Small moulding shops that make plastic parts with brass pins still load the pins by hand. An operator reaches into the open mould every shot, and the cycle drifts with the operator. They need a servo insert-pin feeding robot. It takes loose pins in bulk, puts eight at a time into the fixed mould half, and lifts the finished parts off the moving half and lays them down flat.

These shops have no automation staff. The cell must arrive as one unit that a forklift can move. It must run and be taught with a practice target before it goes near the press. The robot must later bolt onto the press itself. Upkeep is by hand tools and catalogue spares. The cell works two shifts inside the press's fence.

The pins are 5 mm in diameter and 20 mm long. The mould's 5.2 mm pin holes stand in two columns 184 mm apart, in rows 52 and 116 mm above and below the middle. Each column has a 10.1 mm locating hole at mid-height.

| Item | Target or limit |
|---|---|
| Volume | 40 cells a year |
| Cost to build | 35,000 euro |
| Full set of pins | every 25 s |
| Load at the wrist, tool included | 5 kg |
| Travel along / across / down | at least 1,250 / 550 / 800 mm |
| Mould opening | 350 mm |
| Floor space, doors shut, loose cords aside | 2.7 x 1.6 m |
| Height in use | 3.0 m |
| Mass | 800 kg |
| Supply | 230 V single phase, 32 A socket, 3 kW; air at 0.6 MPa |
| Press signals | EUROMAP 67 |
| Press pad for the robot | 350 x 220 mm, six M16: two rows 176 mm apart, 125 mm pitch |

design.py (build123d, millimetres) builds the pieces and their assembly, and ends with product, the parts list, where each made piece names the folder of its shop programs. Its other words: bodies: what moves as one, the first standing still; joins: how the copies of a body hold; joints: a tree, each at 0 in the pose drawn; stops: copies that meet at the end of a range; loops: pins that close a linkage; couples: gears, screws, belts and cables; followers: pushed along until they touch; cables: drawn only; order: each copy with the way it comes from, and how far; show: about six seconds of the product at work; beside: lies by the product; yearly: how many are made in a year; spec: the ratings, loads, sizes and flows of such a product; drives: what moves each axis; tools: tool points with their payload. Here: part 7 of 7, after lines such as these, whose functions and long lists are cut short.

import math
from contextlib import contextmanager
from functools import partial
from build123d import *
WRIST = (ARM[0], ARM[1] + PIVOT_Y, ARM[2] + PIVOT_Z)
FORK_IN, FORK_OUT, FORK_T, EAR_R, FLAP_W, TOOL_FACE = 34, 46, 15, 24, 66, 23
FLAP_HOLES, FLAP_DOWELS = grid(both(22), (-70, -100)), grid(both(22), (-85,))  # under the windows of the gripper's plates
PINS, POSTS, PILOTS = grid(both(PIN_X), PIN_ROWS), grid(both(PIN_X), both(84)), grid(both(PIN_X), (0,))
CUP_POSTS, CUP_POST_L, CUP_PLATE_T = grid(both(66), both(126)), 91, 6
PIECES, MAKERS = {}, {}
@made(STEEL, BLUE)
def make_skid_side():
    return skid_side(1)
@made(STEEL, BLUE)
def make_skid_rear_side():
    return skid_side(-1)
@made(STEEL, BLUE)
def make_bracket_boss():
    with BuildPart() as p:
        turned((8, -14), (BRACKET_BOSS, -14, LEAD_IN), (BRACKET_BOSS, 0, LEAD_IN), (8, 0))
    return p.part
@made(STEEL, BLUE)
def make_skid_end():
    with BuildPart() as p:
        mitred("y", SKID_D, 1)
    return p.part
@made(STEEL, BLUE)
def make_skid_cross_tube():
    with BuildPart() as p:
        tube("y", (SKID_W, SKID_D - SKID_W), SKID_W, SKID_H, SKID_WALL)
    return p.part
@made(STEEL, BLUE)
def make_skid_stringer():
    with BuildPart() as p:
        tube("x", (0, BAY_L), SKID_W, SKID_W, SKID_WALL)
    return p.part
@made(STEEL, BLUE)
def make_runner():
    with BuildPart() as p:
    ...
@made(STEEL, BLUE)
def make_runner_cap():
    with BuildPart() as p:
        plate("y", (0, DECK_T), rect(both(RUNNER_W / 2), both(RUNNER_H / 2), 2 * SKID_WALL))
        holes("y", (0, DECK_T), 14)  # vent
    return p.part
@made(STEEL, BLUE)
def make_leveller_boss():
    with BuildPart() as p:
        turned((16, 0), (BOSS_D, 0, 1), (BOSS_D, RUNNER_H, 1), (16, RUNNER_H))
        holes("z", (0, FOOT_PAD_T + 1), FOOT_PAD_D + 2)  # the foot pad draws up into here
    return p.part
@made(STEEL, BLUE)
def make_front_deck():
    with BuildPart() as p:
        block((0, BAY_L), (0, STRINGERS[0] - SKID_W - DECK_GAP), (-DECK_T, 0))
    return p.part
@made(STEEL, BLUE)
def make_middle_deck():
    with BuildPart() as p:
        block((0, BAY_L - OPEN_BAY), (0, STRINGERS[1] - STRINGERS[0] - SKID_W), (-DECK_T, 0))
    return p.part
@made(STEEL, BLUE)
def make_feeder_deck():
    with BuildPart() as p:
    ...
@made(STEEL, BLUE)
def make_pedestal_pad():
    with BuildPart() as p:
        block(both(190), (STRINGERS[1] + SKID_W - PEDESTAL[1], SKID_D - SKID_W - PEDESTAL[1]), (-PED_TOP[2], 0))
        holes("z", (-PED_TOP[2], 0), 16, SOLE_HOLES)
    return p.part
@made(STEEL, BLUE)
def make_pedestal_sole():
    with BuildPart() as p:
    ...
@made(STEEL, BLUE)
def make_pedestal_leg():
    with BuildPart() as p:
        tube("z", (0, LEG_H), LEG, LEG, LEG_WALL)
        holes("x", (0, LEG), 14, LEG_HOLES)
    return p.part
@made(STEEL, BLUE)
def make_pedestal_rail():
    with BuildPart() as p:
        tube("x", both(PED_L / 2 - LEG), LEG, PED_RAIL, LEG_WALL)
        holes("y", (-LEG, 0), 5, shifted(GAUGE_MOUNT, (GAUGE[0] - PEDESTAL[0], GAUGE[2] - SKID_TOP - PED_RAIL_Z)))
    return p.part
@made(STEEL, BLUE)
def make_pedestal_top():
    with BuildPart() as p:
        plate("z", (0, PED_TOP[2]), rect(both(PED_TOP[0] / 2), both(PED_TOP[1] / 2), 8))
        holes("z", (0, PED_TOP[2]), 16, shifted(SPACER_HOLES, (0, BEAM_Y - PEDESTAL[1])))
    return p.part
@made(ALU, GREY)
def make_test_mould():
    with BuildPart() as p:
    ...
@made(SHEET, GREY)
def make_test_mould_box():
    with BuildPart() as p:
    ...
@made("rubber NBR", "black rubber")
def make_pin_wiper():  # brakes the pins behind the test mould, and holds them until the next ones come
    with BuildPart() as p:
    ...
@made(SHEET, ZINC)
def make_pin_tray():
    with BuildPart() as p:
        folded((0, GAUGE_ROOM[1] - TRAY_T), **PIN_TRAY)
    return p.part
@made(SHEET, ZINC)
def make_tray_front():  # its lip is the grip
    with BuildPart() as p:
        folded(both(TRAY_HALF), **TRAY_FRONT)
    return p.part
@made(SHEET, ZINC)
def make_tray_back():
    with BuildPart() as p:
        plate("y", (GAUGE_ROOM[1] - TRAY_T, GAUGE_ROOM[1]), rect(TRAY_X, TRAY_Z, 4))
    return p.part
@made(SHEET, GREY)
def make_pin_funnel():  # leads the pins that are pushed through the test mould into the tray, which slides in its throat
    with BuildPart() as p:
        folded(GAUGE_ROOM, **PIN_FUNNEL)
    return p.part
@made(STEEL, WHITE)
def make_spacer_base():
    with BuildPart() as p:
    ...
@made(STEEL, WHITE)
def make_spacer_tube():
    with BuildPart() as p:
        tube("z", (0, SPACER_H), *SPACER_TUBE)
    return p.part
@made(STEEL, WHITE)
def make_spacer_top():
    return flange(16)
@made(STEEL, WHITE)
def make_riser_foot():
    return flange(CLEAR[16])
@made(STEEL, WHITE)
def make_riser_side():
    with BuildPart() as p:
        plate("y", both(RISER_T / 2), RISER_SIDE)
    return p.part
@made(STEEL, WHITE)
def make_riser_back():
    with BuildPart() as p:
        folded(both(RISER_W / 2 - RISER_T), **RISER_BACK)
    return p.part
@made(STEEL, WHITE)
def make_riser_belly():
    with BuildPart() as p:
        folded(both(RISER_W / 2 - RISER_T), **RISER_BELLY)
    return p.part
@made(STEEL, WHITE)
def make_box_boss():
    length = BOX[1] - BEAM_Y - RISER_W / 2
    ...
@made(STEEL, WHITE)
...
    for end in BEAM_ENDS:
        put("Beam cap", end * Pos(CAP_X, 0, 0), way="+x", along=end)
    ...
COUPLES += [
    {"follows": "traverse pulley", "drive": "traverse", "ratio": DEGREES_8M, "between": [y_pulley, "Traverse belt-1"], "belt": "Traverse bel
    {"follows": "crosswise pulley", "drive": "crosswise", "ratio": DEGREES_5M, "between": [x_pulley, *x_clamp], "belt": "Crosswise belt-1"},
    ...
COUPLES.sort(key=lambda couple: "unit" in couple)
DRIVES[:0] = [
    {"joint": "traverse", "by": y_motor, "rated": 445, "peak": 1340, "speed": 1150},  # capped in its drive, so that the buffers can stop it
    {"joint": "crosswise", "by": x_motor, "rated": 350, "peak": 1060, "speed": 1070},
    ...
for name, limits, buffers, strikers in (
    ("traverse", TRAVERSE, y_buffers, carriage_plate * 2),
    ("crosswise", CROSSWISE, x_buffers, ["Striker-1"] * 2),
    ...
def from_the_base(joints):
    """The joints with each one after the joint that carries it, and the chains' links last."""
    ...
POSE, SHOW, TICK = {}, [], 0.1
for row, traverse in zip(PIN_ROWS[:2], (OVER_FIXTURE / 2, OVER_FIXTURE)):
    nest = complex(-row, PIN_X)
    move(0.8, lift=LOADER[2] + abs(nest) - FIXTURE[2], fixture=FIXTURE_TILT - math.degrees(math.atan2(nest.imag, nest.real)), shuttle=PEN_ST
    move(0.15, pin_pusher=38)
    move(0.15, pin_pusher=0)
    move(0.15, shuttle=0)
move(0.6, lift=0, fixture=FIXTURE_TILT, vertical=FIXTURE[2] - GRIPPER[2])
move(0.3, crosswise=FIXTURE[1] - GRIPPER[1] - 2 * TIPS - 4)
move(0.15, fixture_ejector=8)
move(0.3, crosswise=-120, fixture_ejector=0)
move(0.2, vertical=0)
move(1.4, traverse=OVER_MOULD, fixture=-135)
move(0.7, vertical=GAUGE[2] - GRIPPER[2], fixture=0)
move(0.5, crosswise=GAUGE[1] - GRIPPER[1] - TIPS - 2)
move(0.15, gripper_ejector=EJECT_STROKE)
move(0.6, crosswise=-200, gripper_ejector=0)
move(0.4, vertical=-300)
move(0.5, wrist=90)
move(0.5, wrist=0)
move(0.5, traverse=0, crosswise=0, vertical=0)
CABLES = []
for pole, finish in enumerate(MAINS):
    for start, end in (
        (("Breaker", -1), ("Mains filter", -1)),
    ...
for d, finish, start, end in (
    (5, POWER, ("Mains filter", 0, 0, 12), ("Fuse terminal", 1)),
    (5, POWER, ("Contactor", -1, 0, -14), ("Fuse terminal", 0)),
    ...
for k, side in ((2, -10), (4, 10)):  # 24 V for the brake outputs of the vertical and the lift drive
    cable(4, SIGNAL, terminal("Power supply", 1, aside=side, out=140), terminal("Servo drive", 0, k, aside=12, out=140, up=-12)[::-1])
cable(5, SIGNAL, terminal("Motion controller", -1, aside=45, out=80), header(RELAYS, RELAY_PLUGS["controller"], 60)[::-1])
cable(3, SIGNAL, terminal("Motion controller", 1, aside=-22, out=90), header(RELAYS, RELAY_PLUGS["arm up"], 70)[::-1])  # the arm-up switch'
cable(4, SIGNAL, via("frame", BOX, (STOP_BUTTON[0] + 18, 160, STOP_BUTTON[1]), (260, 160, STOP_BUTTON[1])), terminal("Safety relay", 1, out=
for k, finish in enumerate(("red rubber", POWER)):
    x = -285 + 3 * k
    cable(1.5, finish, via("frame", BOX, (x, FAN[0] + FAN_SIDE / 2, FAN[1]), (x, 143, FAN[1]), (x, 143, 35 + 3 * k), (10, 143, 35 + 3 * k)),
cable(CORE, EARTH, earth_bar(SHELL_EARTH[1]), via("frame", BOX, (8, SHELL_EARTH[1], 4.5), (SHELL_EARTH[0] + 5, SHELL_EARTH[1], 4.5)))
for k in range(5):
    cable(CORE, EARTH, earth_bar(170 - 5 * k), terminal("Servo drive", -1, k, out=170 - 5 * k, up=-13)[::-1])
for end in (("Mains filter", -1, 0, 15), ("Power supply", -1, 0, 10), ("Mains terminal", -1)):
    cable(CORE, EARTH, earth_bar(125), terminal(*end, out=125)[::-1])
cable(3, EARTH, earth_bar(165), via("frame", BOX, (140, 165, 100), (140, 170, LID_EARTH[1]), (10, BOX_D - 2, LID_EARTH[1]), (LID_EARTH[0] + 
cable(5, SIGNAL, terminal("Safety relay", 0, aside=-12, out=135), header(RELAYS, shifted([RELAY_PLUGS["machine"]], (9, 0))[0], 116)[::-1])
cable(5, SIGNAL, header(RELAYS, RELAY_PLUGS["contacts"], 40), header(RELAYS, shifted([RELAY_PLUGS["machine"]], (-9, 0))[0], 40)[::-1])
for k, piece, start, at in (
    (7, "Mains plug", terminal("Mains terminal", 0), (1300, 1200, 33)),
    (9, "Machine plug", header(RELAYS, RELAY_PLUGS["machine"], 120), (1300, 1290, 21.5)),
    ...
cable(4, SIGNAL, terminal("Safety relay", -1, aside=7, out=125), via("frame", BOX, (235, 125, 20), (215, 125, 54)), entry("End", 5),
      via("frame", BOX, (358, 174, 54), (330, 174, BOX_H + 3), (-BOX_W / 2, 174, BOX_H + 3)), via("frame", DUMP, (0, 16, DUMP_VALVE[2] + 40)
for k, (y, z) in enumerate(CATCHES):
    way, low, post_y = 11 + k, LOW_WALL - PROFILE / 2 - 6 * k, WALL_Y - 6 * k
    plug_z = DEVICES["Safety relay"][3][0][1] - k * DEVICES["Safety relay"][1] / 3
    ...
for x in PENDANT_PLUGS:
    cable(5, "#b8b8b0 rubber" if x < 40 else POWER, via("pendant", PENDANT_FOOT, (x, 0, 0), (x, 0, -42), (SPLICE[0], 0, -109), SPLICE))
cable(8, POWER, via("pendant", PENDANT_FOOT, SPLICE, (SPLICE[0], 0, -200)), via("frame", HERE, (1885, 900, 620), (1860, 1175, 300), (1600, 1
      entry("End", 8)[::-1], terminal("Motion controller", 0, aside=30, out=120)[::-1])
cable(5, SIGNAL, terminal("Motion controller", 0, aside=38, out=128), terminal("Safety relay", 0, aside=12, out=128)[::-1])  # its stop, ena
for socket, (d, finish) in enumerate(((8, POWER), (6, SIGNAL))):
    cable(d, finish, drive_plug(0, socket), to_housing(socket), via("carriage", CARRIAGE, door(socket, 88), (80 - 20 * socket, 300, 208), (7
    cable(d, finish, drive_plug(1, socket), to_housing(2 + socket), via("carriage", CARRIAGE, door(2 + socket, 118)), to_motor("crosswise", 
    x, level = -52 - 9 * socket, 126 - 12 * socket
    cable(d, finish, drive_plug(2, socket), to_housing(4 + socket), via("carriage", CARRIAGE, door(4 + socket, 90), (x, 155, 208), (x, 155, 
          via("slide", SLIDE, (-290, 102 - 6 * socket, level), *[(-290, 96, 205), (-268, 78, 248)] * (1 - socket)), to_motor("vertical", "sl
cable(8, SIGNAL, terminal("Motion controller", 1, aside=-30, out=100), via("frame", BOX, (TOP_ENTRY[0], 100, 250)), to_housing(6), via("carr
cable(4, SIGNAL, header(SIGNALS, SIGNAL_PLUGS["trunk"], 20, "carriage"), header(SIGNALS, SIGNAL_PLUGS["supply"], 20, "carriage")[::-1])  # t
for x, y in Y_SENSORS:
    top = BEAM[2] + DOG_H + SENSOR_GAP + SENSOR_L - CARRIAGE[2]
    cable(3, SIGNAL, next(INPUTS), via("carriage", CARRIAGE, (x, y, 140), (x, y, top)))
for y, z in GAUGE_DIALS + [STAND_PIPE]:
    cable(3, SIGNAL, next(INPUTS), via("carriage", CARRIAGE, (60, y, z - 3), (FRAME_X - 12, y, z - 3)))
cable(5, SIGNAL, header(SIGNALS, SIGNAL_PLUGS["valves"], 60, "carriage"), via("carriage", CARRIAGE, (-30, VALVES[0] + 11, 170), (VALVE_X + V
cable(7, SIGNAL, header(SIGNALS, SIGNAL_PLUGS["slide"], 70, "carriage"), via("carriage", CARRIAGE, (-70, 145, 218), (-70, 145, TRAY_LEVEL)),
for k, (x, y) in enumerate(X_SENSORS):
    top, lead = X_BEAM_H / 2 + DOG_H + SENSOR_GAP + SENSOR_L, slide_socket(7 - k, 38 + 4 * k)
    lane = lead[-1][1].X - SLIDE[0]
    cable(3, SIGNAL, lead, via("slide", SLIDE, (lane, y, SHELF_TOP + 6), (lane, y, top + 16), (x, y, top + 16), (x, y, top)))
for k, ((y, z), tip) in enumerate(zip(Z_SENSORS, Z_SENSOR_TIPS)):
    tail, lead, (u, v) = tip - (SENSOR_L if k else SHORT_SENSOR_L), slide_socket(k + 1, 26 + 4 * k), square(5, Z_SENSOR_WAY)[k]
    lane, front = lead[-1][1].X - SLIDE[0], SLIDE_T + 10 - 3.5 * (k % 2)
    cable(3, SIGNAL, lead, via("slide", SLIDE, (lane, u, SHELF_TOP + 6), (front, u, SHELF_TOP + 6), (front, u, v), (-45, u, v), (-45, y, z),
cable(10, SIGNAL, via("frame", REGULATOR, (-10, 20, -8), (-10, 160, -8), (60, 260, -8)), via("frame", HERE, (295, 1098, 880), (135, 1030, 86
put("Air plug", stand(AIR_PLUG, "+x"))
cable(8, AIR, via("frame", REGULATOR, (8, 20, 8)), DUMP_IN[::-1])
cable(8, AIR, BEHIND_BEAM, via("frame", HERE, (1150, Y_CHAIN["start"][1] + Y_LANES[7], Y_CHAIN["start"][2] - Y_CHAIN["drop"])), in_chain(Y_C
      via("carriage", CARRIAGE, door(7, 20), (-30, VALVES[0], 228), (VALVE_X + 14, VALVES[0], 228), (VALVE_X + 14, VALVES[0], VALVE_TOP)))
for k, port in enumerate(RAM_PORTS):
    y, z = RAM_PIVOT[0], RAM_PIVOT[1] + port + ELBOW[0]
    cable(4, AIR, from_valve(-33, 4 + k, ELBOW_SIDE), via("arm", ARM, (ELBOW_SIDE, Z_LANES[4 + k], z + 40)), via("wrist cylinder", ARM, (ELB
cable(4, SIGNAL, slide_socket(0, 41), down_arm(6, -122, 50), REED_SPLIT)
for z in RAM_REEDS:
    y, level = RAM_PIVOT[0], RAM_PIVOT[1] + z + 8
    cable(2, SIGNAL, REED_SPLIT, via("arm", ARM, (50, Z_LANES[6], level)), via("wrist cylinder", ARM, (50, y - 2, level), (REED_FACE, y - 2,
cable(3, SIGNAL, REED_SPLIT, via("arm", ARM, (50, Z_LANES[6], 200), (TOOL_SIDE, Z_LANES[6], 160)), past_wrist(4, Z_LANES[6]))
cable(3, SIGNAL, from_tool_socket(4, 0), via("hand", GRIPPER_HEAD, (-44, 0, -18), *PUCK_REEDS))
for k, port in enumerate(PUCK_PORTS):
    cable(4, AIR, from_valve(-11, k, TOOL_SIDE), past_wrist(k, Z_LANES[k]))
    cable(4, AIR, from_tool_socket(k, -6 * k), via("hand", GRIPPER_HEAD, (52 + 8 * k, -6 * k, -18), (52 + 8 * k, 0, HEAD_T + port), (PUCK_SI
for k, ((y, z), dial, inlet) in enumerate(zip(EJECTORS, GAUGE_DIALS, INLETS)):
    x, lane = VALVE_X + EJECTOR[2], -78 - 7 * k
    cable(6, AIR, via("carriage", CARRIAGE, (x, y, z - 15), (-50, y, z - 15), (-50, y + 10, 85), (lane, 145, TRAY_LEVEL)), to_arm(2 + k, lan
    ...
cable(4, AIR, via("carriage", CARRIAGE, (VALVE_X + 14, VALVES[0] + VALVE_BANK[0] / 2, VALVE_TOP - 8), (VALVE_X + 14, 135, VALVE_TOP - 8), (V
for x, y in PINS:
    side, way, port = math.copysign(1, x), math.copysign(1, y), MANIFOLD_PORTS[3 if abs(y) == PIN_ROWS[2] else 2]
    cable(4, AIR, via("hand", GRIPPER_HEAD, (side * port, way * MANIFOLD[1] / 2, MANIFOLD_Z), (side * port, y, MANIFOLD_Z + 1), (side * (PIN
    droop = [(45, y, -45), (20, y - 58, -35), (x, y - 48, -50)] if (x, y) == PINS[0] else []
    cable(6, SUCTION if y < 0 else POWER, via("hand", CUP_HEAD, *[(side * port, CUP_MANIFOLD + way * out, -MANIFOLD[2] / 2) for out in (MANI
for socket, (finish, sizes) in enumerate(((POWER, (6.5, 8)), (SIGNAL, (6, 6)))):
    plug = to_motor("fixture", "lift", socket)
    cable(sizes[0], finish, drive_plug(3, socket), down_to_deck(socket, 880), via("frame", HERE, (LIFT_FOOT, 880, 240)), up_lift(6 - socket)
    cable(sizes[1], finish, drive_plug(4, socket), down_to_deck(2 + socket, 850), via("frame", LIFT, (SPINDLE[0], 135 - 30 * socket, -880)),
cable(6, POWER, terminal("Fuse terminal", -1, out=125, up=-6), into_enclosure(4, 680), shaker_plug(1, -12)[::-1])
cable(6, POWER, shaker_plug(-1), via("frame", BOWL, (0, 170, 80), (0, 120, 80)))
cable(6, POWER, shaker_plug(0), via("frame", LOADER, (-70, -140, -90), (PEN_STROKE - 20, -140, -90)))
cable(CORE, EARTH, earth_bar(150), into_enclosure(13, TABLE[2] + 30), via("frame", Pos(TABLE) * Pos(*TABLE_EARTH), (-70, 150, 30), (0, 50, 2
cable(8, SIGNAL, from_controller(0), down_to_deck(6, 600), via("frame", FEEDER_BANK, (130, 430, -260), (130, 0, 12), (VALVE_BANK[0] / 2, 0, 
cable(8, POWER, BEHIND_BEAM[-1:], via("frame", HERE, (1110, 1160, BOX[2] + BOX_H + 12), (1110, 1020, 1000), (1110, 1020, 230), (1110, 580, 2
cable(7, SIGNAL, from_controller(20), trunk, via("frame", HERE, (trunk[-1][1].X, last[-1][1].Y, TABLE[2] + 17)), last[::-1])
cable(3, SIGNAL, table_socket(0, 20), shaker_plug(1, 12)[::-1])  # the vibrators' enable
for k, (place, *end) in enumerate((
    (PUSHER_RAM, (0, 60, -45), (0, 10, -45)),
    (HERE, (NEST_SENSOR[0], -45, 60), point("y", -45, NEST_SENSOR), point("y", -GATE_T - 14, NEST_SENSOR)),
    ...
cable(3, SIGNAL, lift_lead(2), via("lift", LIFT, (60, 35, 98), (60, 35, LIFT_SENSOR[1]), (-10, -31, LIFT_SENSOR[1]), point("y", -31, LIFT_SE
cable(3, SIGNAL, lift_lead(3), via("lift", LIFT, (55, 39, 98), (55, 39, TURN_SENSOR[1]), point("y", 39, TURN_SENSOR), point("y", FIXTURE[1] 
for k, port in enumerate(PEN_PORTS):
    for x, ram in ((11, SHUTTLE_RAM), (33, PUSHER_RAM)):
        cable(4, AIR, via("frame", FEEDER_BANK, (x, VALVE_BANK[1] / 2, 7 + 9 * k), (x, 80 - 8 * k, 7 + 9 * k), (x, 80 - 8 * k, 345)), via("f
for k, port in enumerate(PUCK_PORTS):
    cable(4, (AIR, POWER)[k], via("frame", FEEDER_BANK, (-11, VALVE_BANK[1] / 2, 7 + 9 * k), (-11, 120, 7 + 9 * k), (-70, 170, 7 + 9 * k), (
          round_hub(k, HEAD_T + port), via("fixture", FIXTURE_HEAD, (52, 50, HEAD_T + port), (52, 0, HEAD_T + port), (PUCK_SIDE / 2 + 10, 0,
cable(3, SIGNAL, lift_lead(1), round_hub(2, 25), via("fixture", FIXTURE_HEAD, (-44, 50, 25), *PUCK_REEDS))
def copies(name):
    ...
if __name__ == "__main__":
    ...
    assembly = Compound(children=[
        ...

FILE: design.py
        *copies("Cap screw M5x45"),  # Cap screw M5x45
        *copies("Traverse tray"),  # Traverse tray
        *copies("Button screw M5x10"),  # Button screw M5x10
        *copies("Filter regulator"),  # Filter regulator
        *copies("Dump valve"),  # Dump valve
        *copies("Box shell"),  # Box shell
        *copies("Clinch nut M4"),  # Clinch nut M4
        *copies("Box fan end"),  # Box fan end
        *copies("Box cable end"),  # Box cable end
        *copies("Chassis washer"),  # Chassis washer
        *copies("Chassis"),  # Chassis
        *copies("Box fan"),  # Box fan
        *copies("Cap screw M4x30"),  # Cap screw M4x30
        *copies("Main switch"),  # Main switch
        *copies("Main switch front"),  # Main switch front
        *copies("Button screw M4x12"),  # Button screw M4x12
        *copies("Servo drive"),  # Servo drive
        *copies("Motion controller"),  # Motion controller
        *copies("Power supply"),  # Power supply
        *copies("Mains filter"),  # Mains filter
        *copies("Breaker"),  # Breaker
        *copies("Contactor"),  # Contactor
        *copies("Safety relay"),  # Safety relay
        *copies("Fuse terminal"),  # Fuse terminal
        *copies("Mains terminal"),  # Mains terminal
        *copies("Earth bar"),  # Earth bar
        *copies("Board standoff"),  # Board standoff
        *copies("Relay board"),  # Relay board
        *copies("Cap screw M3x6"),  # Cap screw M3x6
        *copies("Top cable entry"),  # Top cable entry
        *copies("Cap screw M4x16"),  # Cap screw M4x16
        *copies("End cable entry"),  # End cable entry
        *copies("Box lid"),  # Box lid
        *copies("Stop button"),  # Stop button
        *copies("Stop contacts"),  # Stop contacts
        *copies("Carriage plate"),  # Carriage plate
        *copies("Root dowel"),  # Root dowel
        *copies("Root spacer"),  # Root spacer
        *copies("Crosswise beam"),  # Crosswise beam
        *copies("Cap screw M10x45"),  # Cap screw M10x45
        *copies("Root cheek"),  # Root cheek
        *copies("Cap screw M8x30"),  # Cap screw M8x30
        *copies("Cap screw M8x25"),  # Cap screw M8x25
        *copies("Traverse motor mount"),  # Traverse motor mount
        *copies("Reducer 5 case"),  # Reducer 5 case
        *copies("Reducer 5 carrier"),  # Reducer 5 carrier
        *copies("Reducer 5 sun"),  # Reducer 5 sun
        *copies("Traverse motor case"),  # Traverse motor case
        *copies("Traverse motor rotor"),  # Traverse motor rotor
        *copies("Drive pulley"),  # Drive pulley
        *copies("Idler pin"),  # Idler pin
        *copies("Idler washer"),  # Idler washer
        *copies("Traverse idler"),  # Traverse idler
        *copies("Bearing 6003 inner ring"),  # Bearing 6003 inner ring
        *copies("Bearing 6003 outer ring"),  # Bearing 6003 outer ring
        *copies("Circlip 17"),  # Circlip 17
        *copies("Traverse belt bight"),  # Traverse belt bight
        *copies("Crosswise rail"),  # Crosswise rail
        *copies("Crosswise guide block"),  # Crosswise guide block
        *copies("Crosswise stop"),  # Crosswise stop
        *copies("Crosswise tray"),  # Crosswise tray
        *copies("Tip bracket"),  # Tip bracket
        *copies("Idler"),  # Idler
        *copies("Crosswise motor plate"),  # Crosswise motor plate
        *copies("Reducer 7 case"),  # Reducer 7 case
        *copies("Reducer 7 carrier"),  # Reducer 7 carrier
        *copies("Reducer 7 sun"),  # Reducer 7 sun
        *copies("Fine pulley"),  # Fine pulley
        *copies("Crosswise belt"),  # Crosswise belt
        *copies("Pulley guard"),  # Pulley guard
        *copies("Tip cap"),  # Tip cap
        *copies("Slide plate"),  # Slide plate
        *copies("Vertical guide block"),  # Vertical guide block
        *copies("Striker"),  # Striker
        *copies("Slide shelf"),  # Slide shelf
        *copies("Reducer 4 case"),  # Reducer 4 case
        *copies("Reducer 4 carrier"),  # Reducer 4 carrier
        *copies("Reducer 4 sun"),  # Reducer 4 sun
        *copies("Vertical motor case"),  # Vertical motor case
        *copies("Vertical motor rotor"),  # Vertical motor rotor
        *copies("Plain pulley"),  # Plain pulley
        *copies("Guide foot"),  # Guide foot
        *copies("Bridge"),  # Bridge
        *copies("Crosswise clamp"),  # Crosswise clamp
        *copies("Cap screw M5x25"),  # Cap screw M5x25
        *copies("Short proximity switch"),  # Short proximity switch
        *copies("Chain guide"),  # Chain guide
        *copies("Vertical arm"),  # Vertical arm
        *copies("Vertical rail"),  # Vertical rail
        *copies("Arm strip"),  # Arm strip
        *copies("Arm dog"),  # Arm dog
        *copies("Home dog"),  # Home dog
        *copies("Arm lug"),  # Arm lug
        *copies("Top bracket"),  # Top bracket
        *copies("Spare fitting"),  # Spare fitting
        *copies("Arm belt anchor"),  # Arm belt anchor
        *copies("Arm belt clamp"),  # Arm belt clamp
        *copies("Vertical belt"),  # Vertical belt
        *copies("Button screw M5x25"),  # Button screw M5x25
        *copies("Cap screw M5x40"),  # Cap screw M5x40
        *copies("Top cover"),  # Top cover
        *copies("Bearing 6002 inner ring"),  # Bearing 6002 inner ring
        *copies("Bearing 6002 outer ring"),  # Bearing 6002 outer ring
        *copies("Jackshaft"),  # Jackshaft
        *copies("Parallel key"),  # Parallel key
        *copies("Arm pulley"),  # Arm pulley
        *copies("Transfer belt"),  # Transfer belt
        *copies("Vertical belt bight"),  # Vertical belt bight
        *copies("Outer plate"),  # Outer plate
        *copies("Vertical idler"),  # Vertical idler
        *copies("Arm buffer"),  # Arm buffer
        *copies("Wrist cylinder"),  # Wrist cylinder
        *copies("Wrist piston rod"),  # Wrist piston rod
        *copies("Cylinder pin"),  # Cylinder pin
        *copies("Throttle elbow"),  # Throttle elbow
        *copies("Wrist fork"),  # Wrist fork
        *copies("Set screw M8x30"),  # Set screw M8x30
        *copies("Absorber rod"),  # Absorber rod
        *copies("Shock absorber"),  # Shock absorber
        *copies("Absorber nut"),  # Absorber nut
        *copies("Wrist flap"),  # Wrist flap
        *copies("Rest pad"),  # Rest pad
        *copies("Crank pin"),  # Crank pin
        *copies("Wrist shaft"),  # Wrist shaft
        *copies("Set screw M6x12"),  # Set screw M6x12
        *copies("Circlip 15"),  # Circlip 15
        *copies("Tool dowel"),  # Tool dowel
        *copies("Gripper base"),  # Gripper base
        *copies("Cup post"),  # Cup post
        *copies("Tool socket"),  # Tool socket
        *copies("Gripper face"),  # Gripper face
        *copies("Pickup rod"),  # Pickup rod
        *copies("Pilot pin"),  # Pilot pin
        *copies("Barb fitting"),  # Barb fitting
        *copies("Vacuum manifold"),  # Vacuum manifold
        *copies("Cup plate"),  # Cup plate
        *copies("Cup stem"),  # Cup stem
        *copies("Suction cup"),  # Suction cup
        *copies("Cup manifold"),  # Cup manifold
        *copies("Tool plug"),  # Tool plug
        *copies("Medium chain moving end"),  # Medium chain moving end
        *copies("Medium chain link"),  # Medium chain link
        *copies("Medium chain fixed end"),  # Medium chain fixed end
        *copies("Motor hood"),  # Motor hood
        *copies("Slide cover"),  # Slide cover
        *copies("Left frame"),  # Left frame
        *copies("Vacuum ejector"),  # Vacuum ejector
        *copies("Right frame"),  # Right frame
        *copies("Clinch nut M5"),  # Clinch nut M5
        *copies("Signal board"),  # Signal board
        *copies("Front post"),  # Front post
        *copies("Right housing"),  # Right housing
        *copies("Vacuum switch"),  # Vacuum switch
        *copies("Pressure switch"),  # Pressure switch
        *copies("Left housing"),  # Left housing
        *copies("Chain ledge"),  # Chain ledge
        *copies("Large chain moving end"),  # Large chain moving end
        *copies("Large chain link"),  # Large chain link
        *copies("Large chain fixed end"),  # Large chain fixed end
        *copies("Lock nut M5"),  # Lock nut M5
        *copies("Beam cap"),  # Beam cap
        *copies("Pendant bracket"),  # Pendant bracket
        *copies("Pendant"),  # Pendant
        *copies("Pendant stop button"),  # Pendant stop button
        *copies("Pendant enabling bar"),  # Pendant enabling bar
        *copies("Pendant screen"),  # Pendant screen
        *copies("Pendant gasket"),  # Pendant gasket
        *copies("Pendant grip"),  # Pendant grip
        *copies("Mains plug"),  # Mains plug
        *copies("Machine plug"),  # Machine plug
        *copies("Air plug"),  # Air plug
    ])

CUP_WAY = [numbers((CUP_HEAD * Pos(*PINS[0], CUP_PLATE_T + z)).position) for z in (24, -15)]  # suction, from a cup through its stem

product = {
    "name": "Servo insert-pin feeding robot",
    "yearly": 40,
    "pieces": PIECES,
    "bodies": BODIES,
    "joins": JOINS,
    "joints": from_the_base(JOINTS),
    "stops": STOPS,
    "loops": LOOPS,
    "couples": COUPLES,
    "followers": FOLLOWERS,
    "drives": DRIVES,
    "tools": [{"on": "Wrist flap-1", "at": [WRIST[0], WRIST[1] + TOOL_FACE, WRIST[2] + FLAP_DOWELS[0][1]], "payload_kg": 5}],
    # Supply rails
    #   230 V, 25 A: 32 A plug, cord 3 x 4 mm2, terminal, main switch, breaker, filter and contactor, all joined by 4 mm2 cores.
    #     Behind the contactor: five servo drives (capped at 2.6 kW together by the controller, 17 A at power factor 0.65) and, through a 2 A fuse and the feeder controller, both vibrators (0.8 A). The power supply has the other 2 A fuse.
    #   Earth: the bar on the chassis has a lead each to the five drives, filter, power supply, box, lid and feeder table; motors and vibrators have an earth core in their leads.
    #   24 V, 5 A: the power supply feeds controller (0.5 A), pendant (0.4), safety relay, contactor and dump valve (0.5), two brakes (0.8), valves (0.4), switches and boards (0.5), fan (0.1).
    #   Air, 0.49 MPa: filter regulator and dump valve feed the valves of the carriage (wrist, ejector, two vacuum ejectors) and of the table (one spare, fixture ejector, shuttle, pusher).
    # Drives 1 to 5 (5 A, 15 A peak) run the traverse, crosswise, vertical, fixture and lift motors (750 W: 4.2 A, 12.6 peak; 400 W: 2.6 A, 7.8 peak).
    #   Each has a power lead of 4 x 0.75 mm2, with the pair from its brake output on vertical and lift, and a 6 mm lead to its absolute encoder. The controller brakes each axis before its limit switch.
    #   Those two brake outputs each have a 24 V lead from the power supply. Each drive's own resistor takes the braking energy.
    # The controller reaches the signal board by the 8 mm trunk: three traverse switches, two vacuum switches and the pressure switch come in, five valve coils go out.
    #   The slide's junction box adds three crosswise and four vertical switches, and two reed switches each of wrist and gripper ejector.
    #   The table's junction box brings pin sensor, nest sensor, lift limit, fixture home and two reed switches each of shuttle, pusher and fixture ejector, and takes the vibrators' enable.
    #   Lift and fixture index only with the pusher home. The relay board carries the EUROMAP 67 signals; the arm-up switch works a contact of its own in "mould area free".
    #   Behind its 1 A fuse the board feeds the moulding machine's dry contacts through the machine's cord: 24 V on pin ZA9, 0 V on ZC9, and 7 mA back in each of seven signals.
    # The stop buttons of pendant and box, the enabling switch, both door switches and the moulding machine's stop and fence contacts open the safety relay, each on two channels.
    #   Each door switch has a 5 mm lead of its own to the relay, with its 24 V and both channels.
    #   It stops the moulding machine, vents the air and has the controller brake all axes; 0.3 s later it takes safe torque off on all five drives and drops the contactor, and the brakes close.
    #   The wrist's closed-centre valve holds it where it is. Only the pendant's reset key re-arms, and only if the contactor's mirror contact has closed.
    #   Arm and belts are open, so the robot runs only inside the moulding cell's fence.
    "cables": CABLES,
    "beside": ["Mains plug-1", "Machine plug-1", "Air plug-1"],
    "order": ORDER,
    "show": SHOW,
    # The mass is an estimate: robot 220 kg, tool 5, skid and pedestal 340, feeding station 130, spacer and test mould 35
    "spec": {"grams": 730000, "volts": 230, "watts": 3000, "flows": [{"of": "air", "bar": 0.8, "bore": 2, "in": CUP_WAY[0], "out": CUP_WAY[1]}]},
}
